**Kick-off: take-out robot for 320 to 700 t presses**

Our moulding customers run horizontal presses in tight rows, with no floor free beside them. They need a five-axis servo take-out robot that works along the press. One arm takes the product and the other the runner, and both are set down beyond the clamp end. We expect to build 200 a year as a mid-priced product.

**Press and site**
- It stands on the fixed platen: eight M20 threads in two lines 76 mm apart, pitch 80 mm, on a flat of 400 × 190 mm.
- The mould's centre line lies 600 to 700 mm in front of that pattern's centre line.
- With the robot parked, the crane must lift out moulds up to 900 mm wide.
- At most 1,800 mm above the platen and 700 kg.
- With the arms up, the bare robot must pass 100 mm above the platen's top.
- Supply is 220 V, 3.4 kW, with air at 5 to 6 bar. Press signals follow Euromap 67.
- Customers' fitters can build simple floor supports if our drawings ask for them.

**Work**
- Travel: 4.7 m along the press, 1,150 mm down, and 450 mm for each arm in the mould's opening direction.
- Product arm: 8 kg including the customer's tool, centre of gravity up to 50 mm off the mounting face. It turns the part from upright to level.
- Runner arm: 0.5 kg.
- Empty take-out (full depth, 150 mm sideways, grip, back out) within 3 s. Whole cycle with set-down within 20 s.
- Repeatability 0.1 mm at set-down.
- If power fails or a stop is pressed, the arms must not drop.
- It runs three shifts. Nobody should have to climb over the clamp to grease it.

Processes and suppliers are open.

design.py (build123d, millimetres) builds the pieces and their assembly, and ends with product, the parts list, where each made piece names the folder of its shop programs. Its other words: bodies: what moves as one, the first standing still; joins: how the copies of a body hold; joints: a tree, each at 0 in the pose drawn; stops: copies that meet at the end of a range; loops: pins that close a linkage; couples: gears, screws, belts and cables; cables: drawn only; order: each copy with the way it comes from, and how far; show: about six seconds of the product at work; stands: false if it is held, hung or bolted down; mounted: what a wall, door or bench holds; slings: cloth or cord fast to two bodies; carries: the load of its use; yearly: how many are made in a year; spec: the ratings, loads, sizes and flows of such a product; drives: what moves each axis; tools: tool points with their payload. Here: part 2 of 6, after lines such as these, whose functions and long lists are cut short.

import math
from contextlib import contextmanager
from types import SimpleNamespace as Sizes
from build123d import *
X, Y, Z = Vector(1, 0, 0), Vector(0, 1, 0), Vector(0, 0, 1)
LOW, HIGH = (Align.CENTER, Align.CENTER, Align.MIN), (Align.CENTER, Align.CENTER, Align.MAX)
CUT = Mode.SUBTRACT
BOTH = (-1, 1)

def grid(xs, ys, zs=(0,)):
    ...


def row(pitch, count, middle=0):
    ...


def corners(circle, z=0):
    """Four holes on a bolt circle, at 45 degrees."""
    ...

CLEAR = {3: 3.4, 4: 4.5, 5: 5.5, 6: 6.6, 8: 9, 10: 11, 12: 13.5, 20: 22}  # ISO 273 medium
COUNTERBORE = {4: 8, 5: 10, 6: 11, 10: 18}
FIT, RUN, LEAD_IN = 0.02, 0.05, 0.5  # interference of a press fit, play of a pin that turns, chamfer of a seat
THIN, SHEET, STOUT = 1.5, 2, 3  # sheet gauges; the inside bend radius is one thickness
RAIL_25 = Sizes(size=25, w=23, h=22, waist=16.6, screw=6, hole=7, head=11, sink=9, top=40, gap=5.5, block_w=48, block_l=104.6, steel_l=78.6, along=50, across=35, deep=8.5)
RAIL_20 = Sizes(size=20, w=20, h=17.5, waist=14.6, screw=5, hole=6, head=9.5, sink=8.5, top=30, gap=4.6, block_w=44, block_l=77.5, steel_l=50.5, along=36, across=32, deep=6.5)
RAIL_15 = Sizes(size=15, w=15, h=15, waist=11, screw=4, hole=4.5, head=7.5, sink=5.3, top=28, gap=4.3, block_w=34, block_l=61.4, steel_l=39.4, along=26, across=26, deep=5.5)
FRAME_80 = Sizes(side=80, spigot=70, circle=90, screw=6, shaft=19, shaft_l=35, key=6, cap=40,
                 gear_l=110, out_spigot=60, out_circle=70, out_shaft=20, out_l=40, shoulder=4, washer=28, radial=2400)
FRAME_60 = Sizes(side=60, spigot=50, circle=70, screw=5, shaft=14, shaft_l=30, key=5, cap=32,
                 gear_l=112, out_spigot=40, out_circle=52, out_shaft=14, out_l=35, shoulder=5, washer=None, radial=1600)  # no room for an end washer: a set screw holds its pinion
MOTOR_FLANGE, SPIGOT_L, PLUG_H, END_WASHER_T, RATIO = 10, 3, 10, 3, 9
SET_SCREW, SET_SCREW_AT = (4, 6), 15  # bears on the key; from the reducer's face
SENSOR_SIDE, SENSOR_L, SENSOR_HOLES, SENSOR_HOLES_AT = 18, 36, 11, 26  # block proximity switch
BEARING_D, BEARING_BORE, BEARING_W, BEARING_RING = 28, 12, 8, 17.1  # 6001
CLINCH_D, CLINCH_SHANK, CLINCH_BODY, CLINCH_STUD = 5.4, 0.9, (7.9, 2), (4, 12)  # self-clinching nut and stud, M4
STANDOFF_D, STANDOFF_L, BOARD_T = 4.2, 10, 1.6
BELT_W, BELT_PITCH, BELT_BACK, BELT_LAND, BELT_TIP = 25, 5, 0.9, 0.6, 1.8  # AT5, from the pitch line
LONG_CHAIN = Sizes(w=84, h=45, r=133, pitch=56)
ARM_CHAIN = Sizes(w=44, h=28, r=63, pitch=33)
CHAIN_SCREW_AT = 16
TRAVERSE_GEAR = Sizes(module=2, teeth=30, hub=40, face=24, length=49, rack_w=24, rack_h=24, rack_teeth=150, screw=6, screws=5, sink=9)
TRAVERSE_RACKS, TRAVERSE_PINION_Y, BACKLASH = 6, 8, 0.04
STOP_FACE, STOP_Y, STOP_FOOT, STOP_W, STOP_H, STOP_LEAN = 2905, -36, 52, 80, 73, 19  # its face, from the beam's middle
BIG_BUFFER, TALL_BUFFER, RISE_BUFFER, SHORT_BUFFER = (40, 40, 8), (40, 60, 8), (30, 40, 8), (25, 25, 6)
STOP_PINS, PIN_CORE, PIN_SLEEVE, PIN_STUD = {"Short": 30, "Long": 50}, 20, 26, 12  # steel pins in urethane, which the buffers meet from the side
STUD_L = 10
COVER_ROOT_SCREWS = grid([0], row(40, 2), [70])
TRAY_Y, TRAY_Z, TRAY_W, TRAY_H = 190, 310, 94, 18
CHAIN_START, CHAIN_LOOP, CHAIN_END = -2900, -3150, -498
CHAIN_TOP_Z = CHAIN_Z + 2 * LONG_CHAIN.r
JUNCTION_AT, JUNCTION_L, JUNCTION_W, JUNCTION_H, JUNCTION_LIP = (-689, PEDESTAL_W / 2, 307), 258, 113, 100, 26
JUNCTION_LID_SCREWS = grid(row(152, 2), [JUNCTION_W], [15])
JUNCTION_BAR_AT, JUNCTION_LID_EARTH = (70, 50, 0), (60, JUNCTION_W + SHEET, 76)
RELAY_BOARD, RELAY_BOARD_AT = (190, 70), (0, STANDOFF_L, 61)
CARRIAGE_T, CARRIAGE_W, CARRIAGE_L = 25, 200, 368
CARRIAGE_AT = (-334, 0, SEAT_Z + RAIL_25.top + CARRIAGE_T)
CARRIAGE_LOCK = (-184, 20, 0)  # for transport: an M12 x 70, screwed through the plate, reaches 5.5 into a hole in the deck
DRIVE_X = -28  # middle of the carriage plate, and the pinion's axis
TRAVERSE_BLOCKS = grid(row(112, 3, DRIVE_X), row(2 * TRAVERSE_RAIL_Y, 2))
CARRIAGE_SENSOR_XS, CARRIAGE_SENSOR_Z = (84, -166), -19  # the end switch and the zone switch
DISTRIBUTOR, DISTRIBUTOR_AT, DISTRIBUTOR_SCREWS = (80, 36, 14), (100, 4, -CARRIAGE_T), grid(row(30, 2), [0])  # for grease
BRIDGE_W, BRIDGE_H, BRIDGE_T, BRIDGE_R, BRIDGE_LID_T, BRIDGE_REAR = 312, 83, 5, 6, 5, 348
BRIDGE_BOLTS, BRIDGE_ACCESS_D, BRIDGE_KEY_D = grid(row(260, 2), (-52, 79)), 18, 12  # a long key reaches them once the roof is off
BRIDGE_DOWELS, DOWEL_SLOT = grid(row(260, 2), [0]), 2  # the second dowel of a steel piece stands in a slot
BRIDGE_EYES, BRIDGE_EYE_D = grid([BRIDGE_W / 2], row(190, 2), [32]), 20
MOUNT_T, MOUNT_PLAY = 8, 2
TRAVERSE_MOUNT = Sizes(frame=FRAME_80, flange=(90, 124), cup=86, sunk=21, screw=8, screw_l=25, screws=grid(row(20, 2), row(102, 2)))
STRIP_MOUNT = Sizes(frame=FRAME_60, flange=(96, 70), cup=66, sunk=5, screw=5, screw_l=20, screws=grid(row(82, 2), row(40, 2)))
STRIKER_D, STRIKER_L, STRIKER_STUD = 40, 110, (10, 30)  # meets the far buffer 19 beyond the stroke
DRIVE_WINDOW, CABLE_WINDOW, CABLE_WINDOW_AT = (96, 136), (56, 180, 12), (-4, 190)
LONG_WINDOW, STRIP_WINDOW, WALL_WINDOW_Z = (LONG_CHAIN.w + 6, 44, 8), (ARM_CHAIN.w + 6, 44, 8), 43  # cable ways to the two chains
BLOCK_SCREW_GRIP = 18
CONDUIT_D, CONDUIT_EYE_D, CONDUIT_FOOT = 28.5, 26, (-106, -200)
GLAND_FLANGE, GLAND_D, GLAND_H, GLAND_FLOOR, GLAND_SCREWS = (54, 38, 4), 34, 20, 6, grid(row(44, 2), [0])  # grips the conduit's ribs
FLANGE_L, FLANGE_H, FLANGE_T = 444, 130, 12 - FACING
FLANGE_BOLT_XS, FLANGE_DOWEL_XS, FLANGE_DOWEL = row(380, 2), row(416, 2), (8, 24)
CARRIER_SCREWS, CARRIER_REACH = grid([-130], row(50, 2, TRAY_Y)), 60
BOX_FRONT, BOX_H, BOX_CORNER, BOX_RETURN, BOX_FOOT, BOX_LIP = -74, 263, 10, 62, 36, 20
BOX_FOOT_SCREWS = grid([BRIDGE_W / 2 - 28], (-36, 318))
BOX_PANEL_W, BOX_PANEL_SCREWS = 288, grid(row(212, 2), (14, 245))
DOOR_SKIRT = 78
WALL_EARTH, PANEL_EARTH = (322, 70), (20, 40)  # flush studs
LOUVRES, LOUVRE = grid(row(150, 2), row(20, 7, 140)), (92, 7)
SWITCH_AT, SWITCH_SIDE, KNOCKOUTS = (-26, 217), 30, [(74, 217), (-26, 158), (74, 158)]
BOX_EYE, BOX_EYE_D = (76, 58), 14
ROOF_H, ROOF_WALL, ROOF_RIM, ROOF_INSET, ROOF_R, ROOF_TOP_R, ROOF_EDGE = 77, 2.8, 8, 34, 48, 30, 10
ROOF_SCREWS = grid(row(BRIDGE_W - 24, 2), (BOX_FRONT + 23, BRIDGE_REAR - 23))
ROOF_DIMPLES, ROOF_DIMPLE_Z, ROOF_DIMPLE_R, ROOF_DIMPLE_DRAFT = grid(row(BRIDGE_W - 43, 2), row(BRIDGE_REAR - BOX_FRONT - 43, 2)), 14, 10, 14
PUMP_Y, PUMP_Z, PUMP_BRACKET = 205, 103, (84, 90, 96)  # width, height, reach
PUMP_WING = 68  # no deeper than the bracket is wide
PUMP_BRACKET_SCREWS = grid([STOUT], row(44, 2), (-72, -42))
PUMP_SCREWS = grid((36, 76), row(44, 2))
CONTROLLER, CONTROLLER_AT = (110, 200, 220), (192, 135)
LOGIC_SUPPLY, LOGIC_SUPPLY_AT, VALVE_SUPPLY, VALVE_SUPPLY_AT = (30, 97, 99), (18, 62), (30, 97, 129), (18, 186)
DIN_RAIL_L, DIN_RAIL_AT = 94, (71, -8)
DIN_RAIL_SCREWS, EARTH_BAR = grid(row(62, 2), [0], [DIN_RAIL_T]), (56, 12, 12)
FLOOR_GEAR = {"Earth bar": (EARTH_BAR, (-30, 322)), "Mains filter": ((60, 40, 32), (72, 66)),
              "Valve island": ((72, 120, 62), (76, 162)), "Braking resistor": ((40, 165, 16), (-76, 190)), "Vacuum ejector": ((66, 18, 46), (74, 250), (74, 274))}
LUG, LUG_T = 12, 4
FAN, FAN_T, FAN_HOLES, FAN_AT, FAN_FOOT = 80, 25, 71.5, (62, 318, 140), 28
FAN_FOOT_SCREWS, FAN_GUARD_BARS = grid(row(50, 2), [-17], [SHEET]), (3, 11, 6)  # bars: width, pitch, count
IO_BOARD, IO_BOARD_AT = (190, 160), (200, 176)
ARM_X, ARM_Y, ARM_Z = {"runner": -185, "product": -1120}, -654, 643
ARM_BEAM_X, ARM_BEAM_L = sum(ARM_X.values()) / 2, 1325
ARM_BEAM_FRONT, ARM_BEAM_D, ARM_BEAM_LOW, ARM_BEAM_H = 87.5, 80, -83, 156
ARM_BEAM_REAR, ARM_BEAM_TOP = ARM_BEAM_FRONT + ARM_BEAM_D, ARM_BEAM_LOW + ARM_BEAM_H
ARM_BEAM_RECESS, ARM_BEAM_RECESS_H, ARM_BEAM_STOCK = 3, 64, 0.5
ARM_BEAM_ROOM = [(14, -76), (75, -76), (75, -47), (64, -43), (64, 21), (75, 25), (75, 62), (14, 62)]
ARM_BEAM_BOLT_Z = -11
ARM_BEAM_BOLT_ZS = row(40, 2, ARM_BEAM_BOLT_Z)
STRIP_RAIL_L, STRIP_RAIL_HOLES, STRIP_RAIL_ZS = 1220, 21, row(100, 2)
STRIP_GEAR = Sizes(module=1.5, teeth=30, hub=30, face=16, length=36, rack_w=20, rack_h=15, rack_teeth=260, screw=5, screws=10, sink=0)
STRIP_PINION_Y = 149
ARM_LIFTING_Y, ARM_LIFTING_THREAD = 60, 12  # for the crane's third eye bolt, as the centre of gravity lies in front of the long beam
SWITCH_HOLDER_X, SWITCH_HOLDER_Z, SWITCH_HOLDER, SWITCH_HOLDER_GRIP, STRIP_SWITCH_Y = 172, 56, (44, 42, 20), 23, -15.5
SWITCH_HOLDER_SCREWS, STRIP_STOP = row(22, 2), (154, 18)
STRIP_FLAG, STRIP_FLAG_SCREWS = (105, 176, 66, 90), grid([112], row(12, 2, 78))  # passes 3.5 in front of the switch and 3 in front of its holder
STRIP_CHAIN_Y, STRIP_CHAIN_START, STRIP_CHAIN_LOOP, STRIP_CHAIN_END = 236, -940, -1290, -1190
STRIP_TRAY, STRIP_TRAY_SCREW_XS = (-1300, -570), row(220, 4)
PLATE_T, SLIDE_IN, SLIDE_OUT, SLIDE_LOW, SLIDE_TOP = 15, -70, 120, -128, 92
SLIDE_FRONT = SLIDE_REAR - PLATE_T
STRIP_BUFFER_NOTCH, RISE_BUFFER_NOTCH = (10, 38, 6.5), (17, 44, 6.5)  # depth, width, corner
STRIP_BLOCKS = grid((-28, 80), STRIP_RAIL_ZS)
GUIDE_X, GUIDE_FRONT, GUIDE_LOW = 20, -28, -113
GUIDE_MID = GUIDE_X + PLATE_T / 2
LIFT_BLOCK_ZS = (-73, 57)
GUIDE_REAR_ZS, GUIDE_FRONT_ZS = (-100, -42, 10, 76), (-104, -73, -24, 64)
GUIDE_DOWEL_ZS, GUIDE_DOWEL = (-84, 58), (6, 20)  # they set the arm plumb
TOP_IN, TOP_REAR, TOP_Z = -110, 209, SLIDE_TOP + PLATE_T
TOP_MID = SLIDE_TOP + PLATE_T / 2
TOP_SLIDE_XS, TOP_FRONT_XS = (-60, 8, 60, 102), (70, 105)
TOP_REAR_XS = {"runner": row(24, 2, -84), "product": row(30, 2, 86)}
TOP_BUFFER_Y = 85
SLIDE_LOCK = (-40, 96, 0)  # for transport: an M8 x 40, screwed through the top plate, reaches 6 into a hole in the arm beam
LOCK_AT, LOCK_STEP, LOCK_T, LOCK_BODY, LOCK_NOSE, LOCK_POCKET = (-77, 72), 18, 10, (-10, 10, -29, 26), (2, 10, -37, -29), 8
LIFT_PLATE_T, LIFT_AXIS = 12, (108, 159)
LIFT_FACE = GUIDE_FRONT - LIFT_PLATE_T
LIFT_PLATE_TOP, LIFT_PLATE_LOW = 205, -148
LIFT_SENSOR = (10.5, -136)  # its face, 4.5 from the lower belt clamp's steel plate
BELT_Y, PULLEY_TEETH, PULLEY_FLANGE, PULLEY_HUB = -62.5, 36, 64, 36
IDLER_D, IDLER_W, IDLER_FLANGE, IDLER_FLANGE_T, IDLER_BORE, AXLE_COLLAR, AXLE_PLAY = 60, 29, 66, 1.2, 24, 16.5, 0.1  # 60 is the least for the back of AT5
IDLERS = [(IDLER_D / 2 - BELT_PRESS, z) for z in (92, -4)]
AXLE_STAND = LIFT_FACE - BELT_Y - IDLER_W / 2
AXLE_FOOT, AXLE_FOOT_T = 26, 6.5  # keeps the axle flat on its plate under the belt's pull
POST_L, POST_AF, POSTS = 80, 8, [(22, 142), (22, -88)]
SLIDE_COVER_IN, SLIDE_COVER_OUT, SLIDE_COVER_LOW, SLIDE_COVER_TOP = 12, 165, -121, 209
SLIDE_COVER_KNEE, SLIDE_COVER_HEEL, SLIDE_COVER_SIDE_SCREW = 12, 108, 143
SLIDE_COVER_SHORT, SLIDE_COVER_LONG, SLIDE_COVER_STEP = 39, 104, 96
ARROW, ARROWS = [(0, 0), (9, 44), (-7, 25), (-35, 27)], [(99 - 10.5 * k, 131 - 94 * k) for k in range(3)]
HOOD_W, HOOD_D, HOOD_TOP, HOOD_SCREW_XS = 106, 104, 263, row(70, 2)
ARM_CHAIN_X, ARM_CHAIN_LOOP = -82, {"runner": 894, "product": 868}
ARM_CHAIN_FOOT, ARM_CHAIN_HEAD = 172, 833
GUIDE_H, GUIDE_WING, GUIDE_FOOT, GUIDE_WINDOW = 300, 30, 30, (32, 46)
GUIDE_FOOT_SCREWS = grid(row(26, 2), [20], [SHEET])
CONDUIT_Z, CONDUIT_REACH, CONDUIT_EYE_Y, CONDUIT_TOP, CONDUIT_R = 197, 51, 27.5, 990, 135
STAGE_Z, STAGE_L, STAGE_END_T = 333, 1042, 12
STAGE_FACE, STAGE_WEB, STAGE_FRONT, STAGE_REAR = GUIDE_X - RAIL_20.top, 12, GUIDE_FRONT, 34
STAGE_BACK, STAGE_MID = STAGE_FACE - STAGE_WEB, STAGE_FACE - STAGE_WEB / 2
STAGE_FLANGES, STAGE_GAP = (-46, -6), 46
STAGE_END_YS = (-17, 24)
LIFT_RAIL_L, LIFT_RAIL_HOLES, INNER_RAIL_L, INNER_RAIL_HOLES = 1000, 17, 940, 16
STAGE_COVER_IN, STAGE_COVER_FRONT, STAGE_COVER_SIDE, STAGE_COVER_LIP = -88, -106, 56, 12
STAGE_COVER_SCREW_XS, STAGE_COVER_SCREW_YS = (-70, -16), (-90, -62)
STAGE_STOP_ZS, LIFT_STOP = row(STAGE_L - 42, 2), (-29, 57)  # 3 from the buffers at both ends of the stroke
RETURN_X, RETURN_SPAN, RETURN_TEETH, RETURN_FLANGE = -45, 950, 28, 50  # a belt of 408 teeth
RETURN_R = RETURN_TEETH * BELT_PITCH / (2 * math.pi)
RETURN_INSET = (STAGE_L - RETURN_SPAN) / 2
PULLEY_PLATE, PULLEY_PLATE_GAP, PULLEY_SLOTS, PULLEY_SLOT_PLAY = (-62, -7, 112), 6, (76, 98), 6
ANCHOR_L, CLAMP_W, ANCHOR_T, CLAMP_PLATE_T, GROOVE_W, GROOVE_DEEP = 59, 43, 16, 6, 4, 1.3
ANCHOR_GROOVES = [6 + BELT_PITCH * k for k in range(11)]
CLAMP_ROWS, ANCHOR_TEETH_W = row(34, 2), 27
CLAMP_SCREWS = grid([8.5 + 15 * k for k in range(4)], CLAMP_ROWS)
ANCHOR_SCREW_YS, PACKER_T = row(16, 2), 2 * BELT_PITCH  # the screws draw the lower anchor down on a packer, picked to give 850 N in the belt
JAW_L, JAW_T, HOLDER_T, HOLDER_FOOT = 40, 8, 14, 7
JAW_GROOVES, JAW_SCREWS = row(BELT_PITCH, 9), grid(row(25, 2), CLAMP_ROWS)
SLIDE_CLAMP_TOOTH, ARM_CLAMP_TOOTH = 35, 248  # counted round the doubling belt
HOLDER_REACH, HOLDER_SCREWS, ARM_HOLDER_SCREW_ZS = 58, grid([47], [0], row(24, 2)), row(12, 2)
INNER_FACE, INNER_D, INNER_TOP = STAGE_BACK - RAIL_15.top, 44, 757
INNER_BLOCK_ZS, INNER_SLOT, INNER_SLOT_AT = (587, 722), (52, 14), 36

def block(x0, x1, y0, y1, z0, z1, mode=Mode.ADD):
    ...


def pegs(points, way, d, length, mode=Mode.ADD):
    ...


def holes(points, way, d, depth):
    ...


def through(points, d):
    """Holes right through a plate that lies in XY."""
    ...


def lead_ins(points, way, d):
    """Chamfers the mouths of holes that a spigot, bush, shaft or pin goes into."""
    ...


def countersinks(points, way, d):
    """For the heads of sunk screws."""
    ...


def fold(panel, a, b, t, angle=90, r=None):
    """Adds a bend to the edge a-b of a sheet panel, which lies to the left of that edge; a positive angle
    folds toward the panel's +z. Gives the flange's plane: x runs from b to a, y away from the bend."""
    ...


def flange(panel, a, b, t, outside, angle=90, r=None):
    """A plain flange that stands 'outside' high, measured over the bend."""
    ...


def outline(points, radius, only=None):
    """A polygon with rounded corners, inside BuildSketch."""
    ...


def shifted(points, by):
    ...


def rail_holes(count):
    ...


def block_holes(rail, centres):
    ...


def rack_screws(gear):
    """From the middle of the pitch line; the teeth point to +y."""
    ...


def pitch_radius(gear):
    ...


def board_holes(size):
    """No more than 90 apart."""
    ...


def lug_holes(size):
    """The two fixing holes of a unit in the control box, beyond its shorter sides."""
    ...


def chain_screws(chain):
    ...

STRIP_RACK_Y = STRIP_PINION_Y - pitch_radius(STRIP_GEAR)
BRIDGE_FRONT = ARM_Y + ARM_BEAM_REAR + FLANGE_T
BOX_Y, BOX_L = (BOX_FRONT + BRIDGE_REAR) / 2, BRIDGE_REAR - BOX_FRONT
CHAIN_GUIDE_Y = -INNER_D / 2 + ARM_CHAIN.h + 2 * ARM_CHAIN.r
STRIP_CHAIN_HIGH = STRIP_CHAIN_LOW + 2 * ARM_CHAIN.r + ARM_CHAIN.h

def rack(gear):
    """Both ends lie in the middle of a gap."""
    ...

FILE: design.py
def make_junction_lid():
    half, top = JUNCTION_L / 2, JUNCTION_H - SHEET
    with BuildPart() as lid:
        block(-half, half, JUNCTION_W, JUNCTION_W + SHEET, 0, top)
        flange(Plane.XZ.offset(-JUNCTION_W - SHEET), (half, top), (-half, top), SHEET, JUNCTION_W + SHEET)
        holes(JUNCTION_LID_SCREWS, Y, CLEAR[4], SHEET)
        holes([JUNCTION_LID_EARTH], -Y, CLINCH_STUD[0], SHEET)
    return lid.part


def board(size):
    with BuildPart() as laminate:
        Box(*size, BOARD_T, align=LOW)
        through(board_holes(size), 3.2)
    return laminate.part


def make_relay_board():
    return board(RELAY_BOARD)


def make_io_board():
    return board(IO_BOARD)


# ================================================================ carriage, bridge and control box
TRAVERSE_AXIS, STRIKER_AT = (DRIVE_X, TRAVERSE_PINION_Y, 0), (DRIVE_X - CARRIAGE_L / 2, STOP_Y, -CARRIAGE_T / 2)


def make_carriage_plate():
    with BuildPart() as plate:
        with Locations((DRIVE_X, 0, 0)):
            Box(CARRIAGE_L, CARRIAGE_W, CARRIAGE_T, align=HIGH)
        with Locations(*block_holes(RAIL_25, TRAVERSE_BLOCKS)):
            CounterBoreHole(CLEAR[6] / 2, COUNTERBORE[6] / 2, CARRIAGE_T - BLOCK_SCREW_GRIP)
        through([TRAVERSE_AXIS], TRAVERSE_MOUNT.cup + MOUNT_PLAY)
        through(shifted(TRAVERSE_MOUNT.screws, TRAVERSE_AXIS), TRAVERSE_MOUNT.screw)
        through(BRIDGE_BOLTS, 10)
        through([CARRIAGE_LOCK], 12)
        through(BRIDGE_DOWELS, FLANGE_DOWEL[0] - FIT)
        lead_ins(BRIDGE_DOWELS, -Z, FLANGE_DOWEL[0] - FIT)
        holes(shifted(DISTRIBUTOR_SCREWS, DISTRIBUTOR_AT), Z, 4, 9)
        holes([STRIKER_AT], X, STRIKER_STUD[0], STRIKER_STUD[1] / 2 + 3)
        holes([(x + dx, CARRIAGE_W / 2, CARRIAGE_SENSOR_Z) for x in CARRIAGE_SENSOR_XS for dx in row(SENSOR_HOLES, 2)], -Y, 3, 8)
    return plate.part


def drive_mount(size):
    """z = 0 is the underside of the flange."""
    frame, face = size.frame, MOUNT_T - size.sunk
    with BuildPart() as mount:
        with BuildSketch():
            RectangleRounded(*size.flange, 6)
            with Locations(*size.screws):
                SlotCenterToCenter(MOUNT_PLAY, CLEAR[size.screw], rotation=90, mode=CUT)
        extrude(amount=MOUNT_T)
        Cylinder(size.cup / 2, size.sunk, align=HIGH)
        holes([(0, 0, face)], Z, frame.side + 1, size.sunk)
        Hole(frame.out_spigot / 2)
        lead_ins([(0, 0, face)], -Z, frame.out_spigot)
        through(corners(frame.out_circle), CLEAR[frame.screw])
    return mount.part


def make_drive_plate():
    return drive_mount(TRAVERSE_MOUNT)


def make_strip_drive_plate():
    return drive_mount(STRIP_MOUNT)


def make_striker():
    with BuildPart() as bar:
        Cylinder(STRIKER_D / 2, STRIKER_L, align=LOW)
        holes([(0, 0, 0)], Z, STRIKER_STUD[0], STRIKER_STUD[1] / 2 + 3)
        holes([(-STRIKER_D / 2, 0, STRIKER_L - STRIKER_D)], X, 7, STRIKER_D)  # for a tommy bar
    return bar.part


def pinion(gear, frame):
    """On the reducer's shaft: z = 0 is the reducer's face. Bore H7 on the k6 shaft, keyway for a DIN 6885 key."""
    r, m = pitch_radius(gear), gear.module
    base, root, tip = r * math.cos(math.radians(20)), r - 1.25 * m, r + m
    involute = lambda at: math.tan(math.acos(base / at)) - math.acos(base / at)
    half = lambda at: (math.pi * m / 2 - BACKLASH) / (2 * r) + involute(r) - involute(max(at, base))
    spot = lambda at, angle: (at * math.cos(angle), at * math.sin(angle))
    with BuildPart() as wheel:
        with BuildSketch(Plane.XY.offset(gear.length - gear.face)):
            with BuildLine():
                for k in range(gear.teeth):
                    mid, step = 2 * math.pi * k / gear.teeth, 2 * math.pi / gear.teeth
                    for side in BOTH:
                        ThreePointArc(*[spot(at, mid + side * half(at)) for at in (root, r, tip)])
                    ThreePointArc(*[spot(tip, mid + side * half(tip)) for side in (-1, 0, 1)])
                    ThreePointArc(spot(root, mid + half(root)), spot(root, mid + step / 2), spot(root, mid + step - half(root)))
            make_face()
        extrude(amount=gear.face)
        pegs([(0, 0, frame.shoulder)], Z, gear.hub, gear.length - gear.face - frame.shoulder)
        keyed_bore(frame.out_shaft, frame.key, frame.shoulder, gear.length)
        lead_ins([(0, 0, frame.shoulder)], Z, frame.out_shaft)
        if frame.washer:
            holes([(0, 0, frame.out_l + 0.5)], Z, frame.washer + 2, gear.length)
        else:
            holes([(0, 0, SET_SCREW_AT)], X, SET_SCREW[0], gear.hub)
    return wheel.part


def keyway_top(bore, key):
    return bore / 2 + key / 2 - 0.2


def keyed_bore(bore, key, z0, z1):
    holes([(0, 0, z0)], Z, bore, z1 - z0)
    block(0, keyway_top(bore, key), -key / 2, key / 2, z0, z1, CUT)


def make_traverse_pinion():
    return pinion(TRAVERSE_GEAR, FRAME_80)


def make_large_end_washer():
    with BuildPart() as washer:
        Cylinder(FRAME_80.washer / 2, END_WASHER_T, align=LOW)
        Hole(CLEAR[FRAME_80.screw] / 2)
    return washer.part


def make_bridge_channel():
    flat, wall = BRIDGE_W / 2 - BRIDGE_T - BRIDGE_R, BRIDGE_H - BRIDGE_LID_T
    with BuildPart() as channel:
        with BuildSketch():
            with Locations((0, (BRIDGE_FRONT + BRIDGE_REAR) / 2)):
                Rectangle(2 * flat, BRIDGE_REAR - BRIDGE_FRONT)
            with Locations(TRAVERSE_AXIS):
                RectangleRounded(*DRIVE_WINDOW, 8, mode=CUT)
            with Locations(BRIDGE_DOWELS[1]):
                SlotCenterToCenter(DOWEL_SLOT, FLANGE_DOWEL[0] + 0.1, mode=CUT)
        extrude(amount=BRIDGE_T)
        through(BRIDGE_DOWELS[:1], FLANGE_DOWEL[0] + FIT)
        lead_ins(BRIDGE_DOWELS[:1], Z, FLANGE_DOWEL[0] + FIT)
        flange(Plane.XY, (flat, BRIDGE_FRONT), (flat, BRIDGE_REAR), BRIDGE_T, wall, r=BRIDGE_R)
        flange(Plane.XY, (-flat, BRIDGE_REAR), (-flat, BRIDGE_FRONT), BRIDGE_T, wall, r=BRIDGE_R)
        through(BRIDGE_BOLTS, CLEAR[10])
        through(CARRIER_SCREWS, 5)
        holes(BRIDGE_EYES, -X, BRIDGE_EYE_D, BRIDGE_T)
        holes([(BRIDGE_W / 2, PUMP_Y + y, PUMP_Z + z) for _, y, z in PUMP_BRACKET_SCREWS], -X, 5, BRIDGE_T)
        with BuildSketch(Plane.YZ.offset(-BRIDGE_W / 2)):
            for y, window in ((TRAY_Y, LONG_WINDOW), (ARM_Y + STRIP_CHAIN_Y, STRIP_WINDOW)):
                with Locations((y, WALL_WINDOW_Z)):
                    RectangleRounded(*window)
        extrude(amount=BRIDGE_T, mode=CUT)
    return channel.part


FLOOR_SCREWS = [p for size, *spots in FLOOR_GEAR.values() for spot in spots for p in shifted(lug_holes(size), spot)]


def make_bridge_lid():
    with BuildPart() as lid:
        with BuildSketch():
            with Locations((0, (BRIDGE_FRONT + BRIDGE_REAR) / 2)):
                Rectangle(BRIDGE_W, BRIDGE_REAR - BRIDGE_FRONT)
            with Locations(TRAVERSE_AXIS):
                RectangleRounded(*DRIVE_WINDOW, 8, mode=CUT)
            with Locations(CABLE_WINDOW_AT):
                RectangleRounded(*CABLE_WINDOW, mode=CUT)
        extrude(amount=-BRIDGE_LID_T)
        through(BRIDGE_BOLTS, BRIDGE_ACCESS_D)
        through([CONDUIT_FOOT], CONDUIT_EYE_D)
        through([(side * x, y) for side in BOTH for x, y, _ in BOX_FOOT_SCREWS], 5)
        through(FLOOR_SCREWS + shifted(FAN_FOOT_SCREWS, FAN_AT) + shifted(DIN_RAIL_SCREWS, DIN_RAIL_AT) + shifted(GLAND_SCREWS, CONDUIT_FOOT), 4)
    return lid.part


FLANGE_DOWELS = grid(FLANGE_DOWEL_XS, [ARM_Z + ARM_BEAM_BOLT_Z - CARRIAGE_AT[2]])


def make_bridge_flange():
    """The arm beam lies on its face at z = FLANGE_T."""
    hole, slot = FLANGE_DOWELS
    with BuildPart() as plate:
        with BuildSketch():
            with Locations((0, FLANGE_H / 2 - 2)):
                RectangleRounded(FLANGE_L, FLANGE_H, 6)
            with Locations(slot):
                SlotCenterToCenter(DOWEL_SLOT, FLANGE_DOWEL[0] + FIT, mode=CUT)
        extrude(amount=FLANGE_T)
        through(grid(FLANGE_BOLT_XS, [hole[1] + z - ARM_BEAM_BOLT_Z for z in ARM_BEAM_BOLT_ZS]), CLEAR[10])
        through([hole], FLANGE_DOWEL[0] + FIT)
        lead_ins(shifted([hole], (0, 0, FLANGE_T)), -Z, FLANGE_DOWEL[0] + FIT)
    return plate.part


def make_chain_carrier():
    """Steps up from under the bridge to the long chain's end. Origin: under the bridge's far wall."""
    half, rise = LONG_CHAIN.w / 2, CHAIN_TOP_Z - LONG_CHAIN.h / 2 - CARRIAGE_AT[2]
    with BuildPart() as carrier:
        block(STOUT - 1, 40, -half, half, -STOUT, 0)
        riser = flange(Plane.XY.offset(-STOUT), (STOUT - 1, half), (STOUT - 1, -half), STOUT, rise - STOUT)
        flange(riser, (2 * half, rise - 3 * STOUT), (0, rise - 3 * STOUT), STOUT, CARRIER_REACH, -90)
        through(shifted(CARRIER_SCREWS, (BRIDGE_W / 2, -TRAY_Y, 0)), CLEAR[5])
        through(grid([CHAIN_END - CHAIN_SCREW_AT - CARRIAGE_AT[0] + BRIDGE_W / 2], chain_screws(LONG_CHAIN)), CLEAR[4])
    return carrier.part


def wall_nuts(side):
    """On the outer faces of a wall's returns: the nuts for roof, front and door, each with the way inward."""
    return [([(x, y, BOX_H) for x, y, _ in ROOF_SCREWS if x * side > 0], -Z),
            *[([(x, y, z) for x, z, _ in BOX_PANEL_SCREWS if x * side > 0], way) for y, way in ((BOX_FRONT, Y), (BRIDGE_REAR, -Y))]]


def box_wall(side):
    """The near (1) or far (-1) wall with its four returns. Origin: on the bridge's lid, midway between the two walls, over the long beam's centre line."""
    panel = Plane((side * BRIDGE_W / 2, BOX_Y, 0), -side * Y, -side * X)
    x, low, high, gap = BOX_L / 2 - SHEET - BOX_CORNER, 2 * SHEET, BOX_H - 2 * SHEET, 0.5
    with BuildPart() as wall:
        with Locations(panel):
            block(-x, x, low, high, 0, SHEET)
        flange(panel, (gap - x, low), (x - gap, low), SHEET, BOX_FOOT)
        flange(panel, (x - gap, high), (gap - x, high), SHEET, BOX_LIP)
        flange(panel, (x, low + gap), (x, high - gap), SHEET, BOX_RETURN, r=BOX_CORNER)
        flange(panel, (-x, high - gap), (-x, low + gap), SHEET, BOX_RETURN, r=BOX_CORNER)
        holes([(side * u, y, 0) for u, y, _ in BOX_FOOT_SCREWS], Z, CLEAR[5], SHEET)
        holes([p for p in BRIDGE_BOLTS if p[0] * side > 0], Z, BRIDGE_KEY_D, SHEET)
        for points, way in wall_nuts(side):
            holes(points, way, CLINCH_D, SHEET)
        holes([(side * BRIDGE_W / 2, *WALL_EARTH)], -side * X, CLINCH_STUD[0], SHEET)
    return wall.part


IO_BOARD_HOLES = [(BRIDGE_W / 2, IO_BOARD_AT[0] + y, IO_BOARD_AT[1] + z) for y, z, _ in board_holes(IO_BOARD)]
WALL_GEAR = {"Controller": (CONTROLLER, CONTROLLER_AT), "Logic supply": (LOGIC_SUPPLY, LOGIC_SUPPLY_AT), "Valve supply": (VALVE_SUPPLY, VALVE_SUPPLY_AT)}


def wall_lugs(size):
    return grid([0], row(size[1] + LUG, 2), row(size[2] - 2 * LUG, 2))


def make_box_near_wall():
    with BuildPart() as wall:
        add(box_wall(1))
        with BuildSketch(Plane.YZ.offset(BRIDGE_W / 2)):
            with Locations(SWITCH_AT):
                Rectangle(SWITCH_SIDE, SWITCH_SIDE)
            with Locations(*KNOCKOUTS), PolarLocations(SWITCH_SIDE / 2, 4):
                Rectangle(SHEET, SWITCH_SIDE - 3 * SHEET)
            with Locations(BOX_EYE):
                Circle(BOX_EYE_D / 2)
        extrude(amount=-SHEET, mode=CUT)
        holes(IO_BOARD_HOLES, -X, STANDOFF_D, SHEET)
    return wall.part


def make_box_far_wall():
    with BuildPart() as wall:
        add(box_wall(-1))
        holes([p for size, (y, z) in WALL_GEAR.values() for p in shifted(wall_lugs(size), (-BRIDGE_W / 2, y, z))], X, CLINCH_STUD[0], SHEET)
    return wall.part


def make_box_front():
    with BuildPart() as panel:
        block(-BOX_PANEL_W / 2, BOX_PANEL_W / 2, 0, BOX_H, 0, SHEET)
        through(BOX_PANEL_SCREWS, CLEAR[4])
        through([PANEL_EARTH], CLINCH_STUD[0])
    return panel.part


def make_box_door():
    with BuildPart() as door:
        with BuildSketch():
            with Locations((0, BOX_H / 2)):
                Rectangle(BOX_PANEL_W, BOX_H)
            with Locations((0, -DOOR_SKIRT / 2)):
                Rectangle(BRIDGE_W, DOOR_SKIRT)
            with Locations(*LOUVRES):
                SlotOverall(*LOUVRE, mode=CUT)
        extrude(amount=SHEET)
        through(BOX_PANEL_SCREWS, CLEAR[4])
        through([PANEL_EARTH], CLINCH_STUD[0])
    return door.part


def roof_dome(inset):
    """The outside of the roof's dome (0), or its inside (the wall's thickness)."""
    slope = (ROOF_INSET - ROOF_RIM) / ROOF_H
    side, r = inset * math.hypot(1, slope), ROOF_DIMPLE_R + inset
    with BuildPart(mode=Mode.PRIVATE) as teardrop:
        Cone(r, r + ROOF_H * math.tan(math.radians(ROOF_DIMPLE_DRAFT)), ROOF_H, align=LOW)
        fillet(teardrop.edges().group_by(Axis.Z)[0], r)
    with BuildPart() as dome:
        for z in (0, ROOF_H - inset):
            less = ROOF_RIM + slope * z + side
            with BuildSketch(Plane.XY.offset(z)):
                RectangleRounded(BRIDGE_W - 2 * less, BOX_L - 2 * less, ROOF_R - side + (ROOF_TOP_R - ROOF_R) * z / ROOF_H)
        loft(ruled=True)
        fillet(dome.edges().group_by(Axis.Z)[-1], ROOF_EDGE - inset)
        with Locations(*shifted(ROOF_DIMPLES, (0, 0, ROOF_DIMPLE_Z - inset))):  # a dimple in each corner
            add(teardrop.part, mode=CUT)
    return dome.part


def make_box_roof():
    with BuildPart() as roof:
        with BuildSketch():
            RectangleRounded(BRIDGE_W, BOX_L + 2 * SHEET, BOX_CORNER + SHEET)
        extrude(amount=ROOF_WALL)
        add(roof_dome(0))
        add(roof_dome(ROOF_WALL), mode=CUT)
        holes(shifted(ROOF_SCREWS, (0, -BOX_Y, 0)), Z, CLEAR[4], ROOF_WALL)
    return roof.part


FAN_SCREWS = grid(row(FAN_HOLES, 2), [0], row(FAN_HOLES, 2, FAN_AT[2]))


def make_fan_bracket():
    half, (bar, pitch, bars) = FAN / 2 + 4, FAN_GUARD_BARS
    with BuildPart() as bracket:
        block(-half, half, -SHEET, 0, 2 * SHEET, FAN_AT[2] + half)
        flange(Plane.XZ, (-half, 2 * SHEET), (half, 2 * SHEET), SHEET, FAN_FOOT)
        with BuildSketch(Plane.XZ):  # finger guard
            for x in row(pitch, bars + 1):
                with Locations((x, FAN_AT[2])):
                    SlotOverall(2 * round(math.sqrt((FAN / 2 - 1) ** 2 - x ** 2)), pitch - bar, rotation=90)
        extrude(amount=SHEET, mode=CUT)
        holes(FAN_SCREWS, -Y, CLINCH_D, SHEET)
        holes(FAN_FOOT_SCREWS, -Z, CLEAR[4], SHEET)
    return bracket.part


def make_pump_bracket():
    """Origin: on the bridge's near wall, level with the pump's base."""
    width, height, reach = PUMP_BRACKET
    y, top = width / 2 - 2 * STOUT, -2 * STOUT
    with BuildPart() as bracket:
        block(0, STOUT, -y, y, -height, top)
        flange(Plane.YZ, (y - 0.5, top), (0.5 - y, top), STOUT, reach)
        tall = height + top - 0.5
        wing = [(0, 0), (tall, 0), (tall, 20), (tall / 3, PUMP_WING), (0, PUMP_WING)]
        with BuildSketch(fold(Plane.YZ, (y, -height), (y, top - 0.5), STOUT)):
            Polygon(*wing, align=None)
        extrude(amount=STOUT)
        with BuildSketch(fold(Plane.YZ, (-y, top - 0.5), (-y, -height), STOUT)):
            Polygon(*[(tall - u, v) for u, v in reversed(wing)], align=None)
        extrude(amount=STOUT)
        holes(PUMP_BRACKET_SCREWS, -X, CLEAR[5], STOUT)
        holes(PUMP_SCREWS, -Z, CLEAR[6], STOUT)
    return bracket.part


# ================================================================ arm beam (origin: middle of the rail seats' plane)
def arm_beam_section(stock=0):
    low, top, lip = ARM_BEAM_LOW, ARM_BEAM_TOP, ARM_BEAM_RECESS_H / 2
    return [(-stock, low), (ARM_BEAM_D, low), (ARM_BEAM_D, top), (-stock, top), (-stock, lip + stock), (ARM_BEAM_RECESS, lip - ARM_BEAM_RECESS),
            (ARM_BEAM_RECESS, ARM_BEAM_RECESS - lip), (-stock, -lip - stock)]


def make_arm_beam():
    bridge, home = CARRIAGE_AT[0] - ARM_BEAM_X, ARM_X["runner"] - ARM_BEAM_X
    with BuildPart() as beam:
        with BuildSketch(Plane.YZ):
            Polygon(*arm_beam_section(), align=None)
            Polygon(*ARM_BEAM_ROOM, align=None, mode=CUT)
        extrude(amount=ARM_BEAM_L / 2, both=True)
        holes(grid(rail_holes(STRIP_RAIL_HOLES), [0], STRIP_RAIL_ZS), Y, RAIL_20.screw, 14)
        holes(grid([end * (home + SWITCH_HOLDER_X + x) for end in BOTH for x in SWITCH_HOLDER_SCREWS], [0], [SWITCH_HOLDER_Z]), Y, 6, 14)
        holes(grid(row(2 * (home + STRIP_STOP[0]), 2), [0], STRIP_STOP[1:]), Y, PIN_STUD, 14)
        holes([(x, y + STRIP_RACK_Y - ARM_BEAM_FRONT, ARM_BEAM_TOP) for x, y, _ in rack_screws(STRIP_GEAR)], -Z, STRIP_GEAR.screw, 11)
        holes([(0, ARM_LIFTING_Y, ARM_BEAM_TOP)], -Z, ARM_LIFTING_THREAD, 11)
        holes(grid(row(2 * (home + SLIDE_LOCK[0]), 2), [SLIDE_LOCK[1] - ARM_BEAM_FRONT], [ARM_BEAM_TOP]), -Z, CLEAR[8], 9)
        holes(grid([bridge + x for x in FLANGE_BOLT_XS], [ARM_BEAM_D], ARM_BEAM_BOLT_ZS), -Y, 10, 16)
        dowels = grid([bridge + x for x in FLANGE_DOWEL_XS], [ARM_BEAM_D], [ARM_BEAM_BOLT_Z])
        holes(dowels, -Y, FLANGE_DOWEL[0] - FIT, 16)
        lead_ins(dowels, -Y, FLANGE_DOWEL[0] - FIT)
        holes(grid([sum(STRIP_TRAY) / 2 - ARM_BEAM_X + x for x in STRIP_TRAY_SCREW_XS], [ARM_BEAM_D], ARM_BEAM_BOLT_ZS[:1]), -Y, 5, 16)
        for end in BOTH:
            holes([(end * ARM_BEAM_L / 2, ARM_BEAM_D / 2 + end * (z - ARM_BEAM_D / 2), ARM_BEAM_BOLT_Z + y) for _, y, z in COVER_ROOT_SCREWS], -end * X, 5, 12)
    return beam.part


def make_strip_rack():
    return rack(STRIP_GEAR)


def make_switch_holder():
    length, depth, height = SWITCH_HOLDER
    with BuildPart() as holder:
        block(-length / 2, length / 2, -depth, 0, -height / 2, height / 2)
        holes(grid(SWITCH_HOLDER_SCREWS, [0]), -Y, CLEAR[6], depth)
        holes(grid(SWITCH_HOLDER_SCREWS, [-SWITCH_HOLDER_GRIP]), -Y, COUNTERBORE[6], depth)
        holes(grid(row(SENSOR_HOLES, 2), [STRIP_SWITCH_Y], [height / 2]), -Z, 3, 8)
    return holder.part


def make_strip_flag():
    with BuildPart() as flag:
        block(*STRIP_FLAG, -SHEET / 2, SHEET / 2)
        through(STRIP_FLAG_SCREWS, CLEAR[4])
    return flag.part


def make_strip_tray():
    """Origin: on the arm beam's rear face, level with its bottom."""
    half, reach = (STRIP_TRAY[1] - STRIP_TRAY[0]) / 2, STRIP_CHAIN_Y - ARM_BEAM_REAR
    floor, lip, screws = Plane.XY.offset(-SHEET), reach + ARM_CHAIN.w / 2 + SHEET, ARM_BEAM_BOLT_ZS[0] - ARM_BEAM_LOW
    with BuildPart() as channel:
        block(-half, half, 2 * SHEET, lip, -SHEET, 0)
        flange(floor, (-half, 2 * SHEET), (half, 2 * SHEET), SHEET, screws + 14)
        flange(floor, (half, lip), (-half, lip), SHEET, TRAY_H)
        holes(grid(STRIP_TRAY_SCREW_XS, [0], [screws]), Y, CLEAR[5], SHEET)
        through(grid([STRIP_CHAIN_START - CHAIN_SCREW_AT - sum(STRIP_TRAY) / 2], [reach + y for y in chain_screws(ARM_CHAIN)]), CLEAR[4])
    return channel.part


# ================================================================ slides
STRIP_BUFFER_X, RISE_BUFFER_Z = SLIDE_OUT - STRIP_BUFFER_NOTCH[0], SLIDE_LOW + RISE_BUFFER_NOTCH[0]


def make_slide_plate():
    with BuildPart() as plate:
        with BuildSketch():
            outline([(SLIDE_IN, SLIDE_LOW), (SLIDE_OUT, SLIDE_LOW), (SLIDE_OUT, SLIDE_TOP), (SLIDE_IN, SLIDE_TOP)], 10, [(SLIDE_IN, SLIDE_LOW), (SLIDE_OUT, SLIDE_LOW)])
            for mouth, angle, (depth, width, corner) in (((SLIDE_OUT, STRIP_STOP[1]), 0, STRIP_BUFFER_NOTCH), ((LIFT_STOP[0], SLIDE_LOW), 90, RISE_BUFFER_NOTCH)):
                with Locations(mouth):
                    RectangleRounded(2 * depth, width, corner, rotation=angle, mode=CUT)
        extrude(amount=PLATE_T / 2, both=True)
        through(block_holes(RAIL_20, STRIP_BLOCKS), CLEAR[5])
        through(grid([GUIDE_MID], GUIDE_REAR_ZS), CLEAR[6])
        through(grid([GUIDE_MID], GUIDE_DOWEL_ZS), GUIDE_DOWEL[0] + FIT)
        through(STRIP_FLAG_SCREWS, 4)
        holes(grid(TOP_SLIDE_XS, [SLIDE_TOP]), -Y, 6, 13)
        holes([(STRIP_BUFFER_X, STRIP_STOP[1], 0)], -X, SHORT_BUFFER[2], STUD_L + 3)
        holes([(LIFT_STOP[0], RISE_BUFFER_Z, 0)], Y, RISE_BUFFER[2], STUD_L + 3)
    return plate.part


def make_guide_plate():
    with BuildPart() as plate:
        block(GUIDE_FRONT, SLIDE_FRONT, GUIDE_LOW, SLIDE_TOP, -PLATE_T / 2, PLATE_T / 2)
        through([(y, z) for z, y, _ in block_holes(RAIL_20, grid(LIFT_BLOCK_ZS, [0]))], CLEAR[5])
        holes(grid([SLIDE_FRONT], GUIDE_REAR_ZS), -X, 6, 13)
        holes(grid([SLIDE_FRONT], GUIDE_DOWEL_ZS), -X, GUIDE_DOWEL[0] - FIT, GUIDE_DOWEL[1] / 2 + 3)
        lead_ins(grid([SLIDE_FRONT], GUIDE_DOWEL_ZS), -X, GUIDE_DOWEL[0] - FIT)
        holes(grid([GUIDE_FRONT], GUIDE_FRONT_ZS), X, 6, 15)
        holes([(0, SLIDE_TOP, 0)], -Y, 6, 13)
    return plate.part


TOP_SCREWS = [*grid(TOP_SLIDE_XS, [SLIDE_FRONT + PLATE_T / 2]), (GUIDE_MID, 0, 0)]
STRIP_AXIS = (0, STRIP_PINION_Y, 0)

def top_plate(arm):
    """z = 0 is its top face."""
    mid = -PLATE_T / 2
    with BuildPart() as plate:
        with BuildSketch():
            outline([(TOP_IN, SLIDE_FRONT), (GUIDE_X, SLIDE_FRONT), (GUIDE_X, GUIDE_FRONT), (SLIDE_OUT, GUIDE_FRONT), (SLIDE_OUT, TOP_REAR), (TOP_IN, TOP_REAR)], 7, [(GUIDE_X, SLIDE_FRONT)])
        extrude(amount=-PLATE_T)
        through(TOP_SCREWS, CLEAR[6])
        through([STRIP_AXIS], STRIP_MOUNT.cup + MOUNT_PLAY)
        through(shifted(STRIP_MOUNT.screws, STRIP_AXIS), STRIP_MOUNT.screw)
        through([LIFT_STOP], TALL_BUFFER[2])
        through([SLIDE_LOCK], 8)
        through(grid([LOCK_AT[0]], row(LOCK_STEP, 3, LOCK_AT[1])), 6)
        through(shifted(GUIDE_FOOT_SCREWS, (ARM_CHAIN_X, CHAIN_GUIDE_Y, 0)), 5)
        holes(grid(TOP_FRONT_XS, [GUIDE_FRONT], [mid]), Y, 6, 15)
        holes(grid([*HOOD_SCREW_XS, *TOP_REAR_XS[arm]], [TOP_REAR], [mid]), -Y, 4, 10)
        holes([(TOP_IN, TOP_BUFFER_Y, mid)], X, SHORT_BUFFER[2], STUD_L + 3)
    return plate.part


def other_hand(piece):
    with BuildPart() as twin:
        add(piece)
        mirror(about=Plane.YZ, mode=Mode.REPLACE)
    return twin.part


def make_runner_top_plate():
    return top_plate("runner")


def make_product_top_plate():
    return other_hand(top_plate("product"))


def make_locking_bar():
    """Origin: its front screw, in the middle of its thickness."""
    with BuildPart() as bar:
        block(*LOCK_BODY, -LOCK_T / 2, LOCK_T / 2)
        block(*LOCK_NOSE, -LOCK_T / 2, LOCK_T / 2)
        through(grid([0], (0, LOCK_STEP)), CLEAR[6])
    return bar.part


def loop_spot(tooth):
    """Where a tooth on a straight run of the doubling belt lies: its x, and its height over the arm's datum."""
    s, low = (tooth + 0.5) * BELT_PITCH, STAGE_Z - RETURN_SPAN / 2
    if s < RETURN_SPAN:
        return RETURN_X + RETURN_R, low + s
    return RETURN_X - RETURN_R, low + 2 * RETURN_SPAN + math.pi * RETURN_R - s


SLIDE_CLAMP, ARM_CLAMP = loop_spot(SLIDE_CLAMP_TOOTH), loop_spot(ARM_CLAMP_TOOTH)
LIFT_PLATE_SCREWS = [*grid([GUIDE_MID], GUIDE_FRONT_ZS), *grid(TOP_FRONT_XS, [TOP_MID])]
LIFT_SENSOR_SCREWS = grid([LIFT_SENSOR[0] + SENSOR_HOLES_AT], row(SENSOR_HOLES, 2, LIFT_SENSOR[1]))


def make_lift_plate():
    edge, out = SLIDE_COVER_IN, SLIDE_COVER_OUT - THIN
    with BuildPart() as plate:
        with BuildSketch():
            outline([(edge, LIFT_PLATE_LOW), (56, LIFT_PLATE_LOW), (56, -90), (120, 70), (out, 110), (out, LIFT_PLATE_TOP), (edge, LIFT_PLATE_TOP)], 8)
        extrude(amount=LIFT_PLATE_T / 2, both=True)
        through([LIFT_AXIS], FRAME_80.out_spigot)
        for side in BOTH:  # the product arm takes this plate turned over
            lead_ins([(*LIFT_AXIS, side * LIFT_PLATE_T / 2)], -side * Z, FRAME_80.out_spigot)
        through(shifted(corners(FRAME_80.out_circle), LIFT_AXIS) + LIFT_PLATE_SCREWS, CLEAR[6])
        through(IDLERS, 8)
        through([(SLIDE_CLAMP[0] + BELT_BACK + x, SLIDE_CLAMP[1] + z) for x, _, z in HOLDER_SCREWS], 5)
        through(POSTS, 4)
        through(LIFT_SENSOR_SCREWS, 3)
        holes([(out, SLIDE_COVER_SIDE_SCREW, 0)], -X, 4, 10)
    return plate.part


def make_strip_pinion():
    return pinion(STRIP_GEAR, FRAME_60)


BEARING_SEAT = BEARING_D - FIT  # press fit of a 6001


def make_idler():
    with BuildPart() as idler:
        Cylinder(IDLER_D / 2, IDLER_W)
        for end in BOTH:
            pegs([(0, 0, end * IDLER_W / 2)], -end * Z, IDLER_FLANGE, IDLER_FLANGE_T)
            holes([(0, 0, end * IDLER_W / 2)], -end * Z, BEARING_SEAT, BEARING_W)
        Hole(IDLER_BORE / 2)
        chamfer(idler.edges().filter_by(GeomType.CIRCLE).filter_by(lambda e: abs(2 * e.radius - BEARING_SEAT) < 0.001 and abs(e.center().Z) > IDLER_W / 2 - 1), 0.4)
    return idler.part


AXLE_L, AXLE_BORE = AXLE_STAND + IDLER_W + AXLE_PLAY, 8.5


def make_idler_axle():
    with BuildPart() as axle:
        Cylinder(AXLE_FOOT / 2, AXLE_FOOT_T, align=LOW)
        Cylinder(AXLE_COLLAR / 2, AXLE_STAND, align=LOW)
        Cylinder(BEARING_BORE / 2, AXLE_L, align=LOW)
        chamfer(axle.edges().group_by(Axis.Z)[-1], 0.4)
        Hole(AXLE_BORE / 2)
    return axle.part


def make_motor_hood():
    """Origin: on the top plate's rear edge."""
    x, top, gap = HOOD_W / 2 - 2 * THIN, HOOD_TOP - TOP_Z - 2 * THIN, 0.5
    rear = Plane.XZ.offset(-THIN)
    with BuildPart() as hood:
        block(-x, x, 0, THIN, -PLATE_T, top)
        flange(rear, (x, 0.5), (x, top - gap), THIN, HOOD_D)
        flange(rear, (-x, top - gap), (-x, 0.5), THIN, HOOD_D)
        flange(rear, (x - gap, top), (gap - x, top), THIN, HOOD_D)
        notch = FRAME_60.side / 2 + 2
        block(-notch, notch, -HOOD_D, STRIP_PINION_Y + notch - TOP_REAR, top, top + 2 * THIN, CUT)
        holes(grid(HOOD_SCREW_XS, [0], [-PLATE_T / 2]), Y, CLEAR[4], THIN)
    return hood.part


def make_chain_guide():
    """Origin: on the top plate, behind the chain's standing run."""
    x, low = ARM_CHAIN.w / 2, 2 * SHEET
    web, tall = Plane.XZ.offset(-SHEET), GUIDE_H - 2 * SHEET - 0.5
    with BuildPart() as guide:
        with BuildSketch(web):
            with Locations((0, (low + GUIDE_H) / 2)):
                Rectangle(2 * x, GUIDE_H - low)
            with Locations((0, 14 + GUIDE_WINDOW[1] / 2)):
                RectangleRounded(*GUIDE_WINDOW, 6, mode=CUT)
        extrude(amount=SHEET)
        flange(web, (0.5 - x, low), (x - 0.5, low), SHEET, GUIDE_FOOT, -90)
        with BuildSketch(fold(web, (x, low + 0.5), (x, GUIDE_H), SHEET)):
            Polygon((0, 0), (tall, 0), (tall, GUIDE_WING), (100, GUIDE_WING), (0, GUIDE_WING / 3), align=None)
        extrude(amount=SHEET)
        with BuildSketch(fold(web, (-x, GUIDE_H), (-x, low + 0.5), SHEET)):
            Polygon((0, 0), (tall, 0), (tall, GUIDE_WING / 3), (tall - 100, GUIDE_WING), (0, GUIDE_WING), align=None)
        extrude(amount=SHEET)
        holes(GUIDE_FOOT_SCREWS, -Z, CLEAR[5], SHEET)
        holes(grid(chain_screws(ARM_CHAIN), [0], [ARM_CHAIN_FOOT + CHAIN_SCREW_AT - TOP_Z]), Y, CLEAR[4], SHEET)
    return guide.part


SLIDE_COVER_FACE = LIFT_FACE - POST_L


def slide_cover():
    front, bend, gap = Plane.XZ.offset(-SLIDE_COVER_FACE), 2 * THIN, 0.8
    out, top = SLIDE_COVER_OUT - bend, SLIDE_COVER_TOP - bend
    heel, knee = Vector(SLIDE_COVER_HEEL - bend, SLIDE_COVER_LOW), Vector(out, SLIDE_COVER_KNEE)
    short, long = (y - SLIDE_COVER_FACE - THIN for y in (SLIDE_COVER_SHORT, SLIDE_COVER_LONG))
    with BuildPart() as cover:
        with BuildSketch(front):
            Polygon((SLIDE_COVER_IN, SLIDE_COVER_LOW), heel, knee, (out, top), (SLIDE_COVER_IN, top), align=None)
            with Locations(*ARROWS):
                Polygon(*ARROW, align=None, mode=CUT)
        extrude(amount=THIN)
        flange(front, (out - gap, top), (SLIDE_COVER_IN, top), THIN, short + bend, -90)
        flange(front, tuple(heel), tuple(knee - (knee - heel).normalized() * gap), THIN, short + bend, -90)
        tall, step = top - SLIDE_COVER_KNEE - 2 * gap, top - SLIDE_COVER_STEP
        with BuildSketch(fold(front, (out, SLIDE_COVER_KNEE + gap), (out, top - gap), THIN, -90)):
            Polygon((0, 0), (tall, 0), (tall, short), (step, short), (step - 16, long), (0, long), align=None)
        extrude(amount=THIN)
        holes([(x, SLIDE_COVER_FACE, z) for x, z in POSTS], -Y, CLEAR[4], THIN)
        holes([(SLIDE_COVER_OUT, LIFT_FACE + LIFT_PLATE_T / 2, SLIDE_COVER_SIDE_SCREW)], -X, CLEAR[4], THIN)
    return cover.part


def make_runner_slide_cover():
    return slide_cover()


def make_product_slide_cover():
    return other_hand(slide_cover())


def make_strip_chain_bracket():
    """Origin: on the top plate's rear edge, between its two screws."""
    half, low = 25, STRIP_CHAIN_HIGH - ARM_Z - TOP_MID + 2 * SHEET
    middle = ARM_X["product"] - sum(TOP_REAR_XS["product"]) / 2
    with BuildPart() as bracket:
        block(-half, half, 0, SHEET, low, PLATE_T / 2)
        flange(Plane.XZ.offset(-SHEET), (-half, low), (half, low), SHEET, STRIP_CHAIN_Y + ARM_CHAIN.w / 2 - TOP_REAR, -90)
        holes(grid(row(TOP_REAR_XS["product"][1] - TOP_REAR_XS["product"][0], 2), [0]), Y, CLEAR[4], SHEET)
        through(grid([STRIP_CHAIN_END - CHAIN_SCREW_AT - middle], [STRIP_CHAIN_Y - TOP_REAR + y for y in chain_screws(ARM_CHAIN)]), CLEAR[4])
    return bracket.part


def make_conduit_bracket():
    half, top = GLAND_FLANGE[0] / 2 + 1, CONDUIT_Z - TOP_MID - 2 * SHEET
    with BuildPart() as bracket:
        block(-half, half, 0, SHEET, -PLATE_T / 2, top)
        flange(Plane.XZ.offset(-SHEET), (half, top), (-half, top), SHEET, CONDUIT_REACH, -90)
        holes(grid(row(TOP_REAR_XS["runner"][1] - TOP_REAR_XS["runner"][0], 2), [0]), Y, CLEAR[4], SHEET)
        through([(0, CONDUIT_EYE_Y)], CONDUIT_EYE_D)
        through(shifted(GLAND_SCREWS, (0, CONDUIT_EYE_Y, 0)), CLEAR[4])
        with BuildSketch(Plane.XZ):
            with Locations((0, top / 2)):
                RectangleRounded(28, top - 34, 6)
        extrude(amount=-SHEET, mode=CUT)
    return bracket.part


# ================================================================ telescopes
def stage_section():
    (inner, outer), gap = STAGE_FLANGES, STAGE_GAP / 2
    return [(inner, STAGE_FRONT), (outer, STAGE_FRONT), (outer, -gap), (STAGE_FACE, -gap), (STAGE_FACE, gap), (outer, gap),
            (outer, STAGE_REAR), (inner, STAGE_REAR), (inner, gap), (STAGE_BACK, gap), (STAGE_BACK, -gap), (inner, -gap)]


def make_stage():
    with BuildPart() as stage:
        with BuildSketch():
            outline(stage_section(), 0.8)
        extrude(amount=STAGE_L / 2, both=True)
        holes(grid([STAGE_FACE], [0], rail_holes(LIFT_RAIL_HOLES)), -X, RAIL_20.screw, STAGE_WEB)
        holes(grid([STAGE_BACK], [0], rail_holes(INNER_RAIL_HOLES)), X, RAIL_15.screw, STAGE_WEB)
        holes(grid(LIFT_STOP[:1], [STAGE_REAR], STAGE_STOP_ZS), -Y, PIN_STUD, STAGE_REAR - STAGE_GAP / 2)
        for end in BOTH:
            holes(grid([STAGE_MID], STAGE_END_YS, [end * STAGE_L / 2]), -end * Z, 6, 15)
            holes(grid([STAGE_MID], [STAGE_FRONT], [end * (STAGE_L / 2 - z) for z in PULLEY_SLOTS]), Y, 5, 11)
    return stage.part


ANCHOR_FACE = -BELT_BACK - BELT_LAND
ANCHOR_SCREWS = grid([ANCHOR_FACE - ANCHOR_T / 2], [BELT_Y + y for y in ANCHOR_SCREW_YS])
JACK_SCREW = (RETURN_X + 10, LIFT_FACE + LIFT_PLATE_T / 2, 0)


def make_stage_end_plate():
    inner, front, notch = STAGE_COVER_IN + THIN, STAGE_COVER_FRONT + THIN, STAGE_FLANGES[0]
    lip, rail = STAGE_COVER_FRONT + STAGE_COVER_LIP + 2, GUIDE_X - 14
    with BuildPart() as plate:
        with BuildSketch():
            outline([(inner, front), (-THIN, front), (-THIN, lip), (rail, lip + 10), (rail, STAGE_REAR), (notch, STAGE_REAR),
                     (notch, STAGE_FRONT - 4), (inner, STAGE_FRONT - 4)], 3)
        extrude(amount=STAGE_END_T / 2, both=True)
        through([*grid([STAGE_MID], STAGE_END_YS), *ANCHOR_SCREWS, JACK_SCREW], CLEAR[6])
        holes(grid(STAGE_COVER_SCREW_XS, [front]), Y, 4, 10)
        holes(grid([inner], STAGE_COVER_SCREW_YS), X, 4, 10)
    return plate.part


def make_pulley_plate():
    """Carries a return wheel; a jack screw draws it toward the end plate to tension the belt. y runs in from the end plate."""
    inner, outer, length = PULLEY_PLATE
    with BuildPart() as plate:
        with BuildSketch():
            outline([(inner, PULLEY_PLATE_GAP), (outer, PULLEY_PLATE_GAP), (outer, length), (STAGE_FLANGES[0] + 14, length), (inner, RETURN_INSET + 16)], 3)
            with Locations(*grid([STAGE_MID], PULLEY_SLOTS)):
                SlotCenterToCenter(PULLEY_SLOT_PLAY, CLEAR[5], rotation=90, mode=CUT)
        extrude(amount=LIFT_PLATE_T / 2, both=True)
        through([(RETURN_X, RETURN_INSET)], 8)
        holes([(JACK_SCREW[0], PULLEY_PLATE_GAP, 0)], Y, 6, 18)
    return plate.part


def grooves(xs):
    with Locations(*grid(xs, [0])):
        Box(GROOVE_W, CLAMP_W, GROOVE_DEEP, align=HIGH, mode=CUT)


def make_belt_anchor():
    with BuildPart() as anchor:
        block(0, ANCHOR_L, -CLAMP_W / 2, CLAMP_W / 2, -ANCHOR_T, 0)
        grooves(ANCHOR_GROOVES)
        for side in BOTH:
            block(0, ANCHOR_L, side * ANCHOR_TEETH_W / 2, side * CLAMP_W / 2, -GROOVE_DEEP, 0, CUT)
        through(CLAMP_SCREWS, 4)
        holes(grid([0], ANCHOR_SCREW_YS, [-ANCHOR_T / 2]), X, 6, 15)
    return anchor.part


def make_belt_packer():
    with BuildPart() as packer:
        Box(ANCHOR_T, CLAMP_W, PACKER_T, align=LOW)
        through(grid([0], ANCHOR_SCREW_YS), CLEAR[6])
    return packer.part


def make_belt_clamp_plate():
    with BuildPart() as plate:
        block(0, ANCHOR_L, -CLAMP_W / 2, CLAMP_W / 2, 0, CLAMP_PLATE_T)
        through(CLAMP_SCREWS, CLEAR[4])
    return plate.part


def make_belt_jaw():
    with BuildPart() as jaw:
        Box(JAW_L, CLAMP_W, JAW_T, align=HIGH)
        grooves(JAW_GROOVES)
        through(JAW_SCREWS, CLEAR[4])
    return jaw.part


def make_slide_belt_holder():
    """Reaches from the lift plate, behind the lift belt, to the back of the doubling belt (x = 0)."""
    face, front = LIFT_FACE - BELT_Y, -CLAMP_W / 2
    with BuildPart() as holder:
        with BuildSketch():
            outline([(0, front), (HOLDER_T, front), (HOLDER_T, face - HOLDER_FOOT), (HOLDER_REACH, face - HOLDER_FOOT), (HOLDER_REACH, face), (0, face)], 8.5, [(HOLDER_T, face - HOLDER_FOOT)])
        extrude(amount=JAW_L / 2, both=True)
        holes([(0, y, z) for z, y, _ in JAW_SCREWS], X, 4, 10)
        holes(shifted(HOLDER_SCREWS, (0, face, 0)), -Y, CLEAR[5], HOLDER_FOOT)
        countersinks(shifted(HOLDER_SCREWS, (0, face - HOLDER_FOOT, 0)), Y, 5)
    return holder.part


def make_arm_belt_holder():
    face = -INNER_D / 2 - BELT_Y
    with BuildPart() as holder:
        block(-HOLDER_T, 0, -CLAMP_W / 2, face, -JAW_L / 2, JAW_L / 2)
        holes([(0, y, z) for z, y, _ in JAW_SCREWS], -X, 4, HOLDER_T)
        holes(grid([-HOLDER_T / 2], [face], ARM_HOLDER_SCREW_ZS), -Y, CLEAR[5], face + CLAMP_W / 2)
    return holder.part


STAGE_COVER_SCREW_ZS = row(STAGE_L + STAGE_END_T, 2)


def make_stage_cover():
    front, half = Plane.XZ.offset(-STAGE_COVER_FRONT - THIN), STAGE_L / 2 + STAGE_END_T
    inner, outer = STAGE_COVER_IN + 2 * THIN, -2 * THIN
    with BuildPart() as cover:
        block(inner, outer, STAGE_COVER_FRONT, STAGE_COVER_FRONT + THIN, -half, half)
        flange(front, (inner, half), (inner, -half), THIN, STAGE_COVER_SIDE, -90)
        flange(front, (outer, -half), (outer, half), THIN, STAGE_COVER_LIP, -90)
        holes(grid(STAGE_COVER_SCREW_XS, [STAGE_COVER_FRONT], STAGE_COVER_SCREW_ZS), Y, CLEAR[4], THIN)
        holes(grid([STAGE_COVER_IN], STAGE_COVER_SCREW_YS, STAGE_COVER_SCREW_ZS), X, CLEAR[4], THIN)
    return cover.part


INNER_BLOCK_SCREWS = [(0, y, z) for z, y, _ in block_holes(RAIL_15, grid(INNER_BLOCK_ZS, [0]))]
ARM_HOLDER_X = ARM_CLAMP[0] - BELT_BACK - HOLDER_T / 2
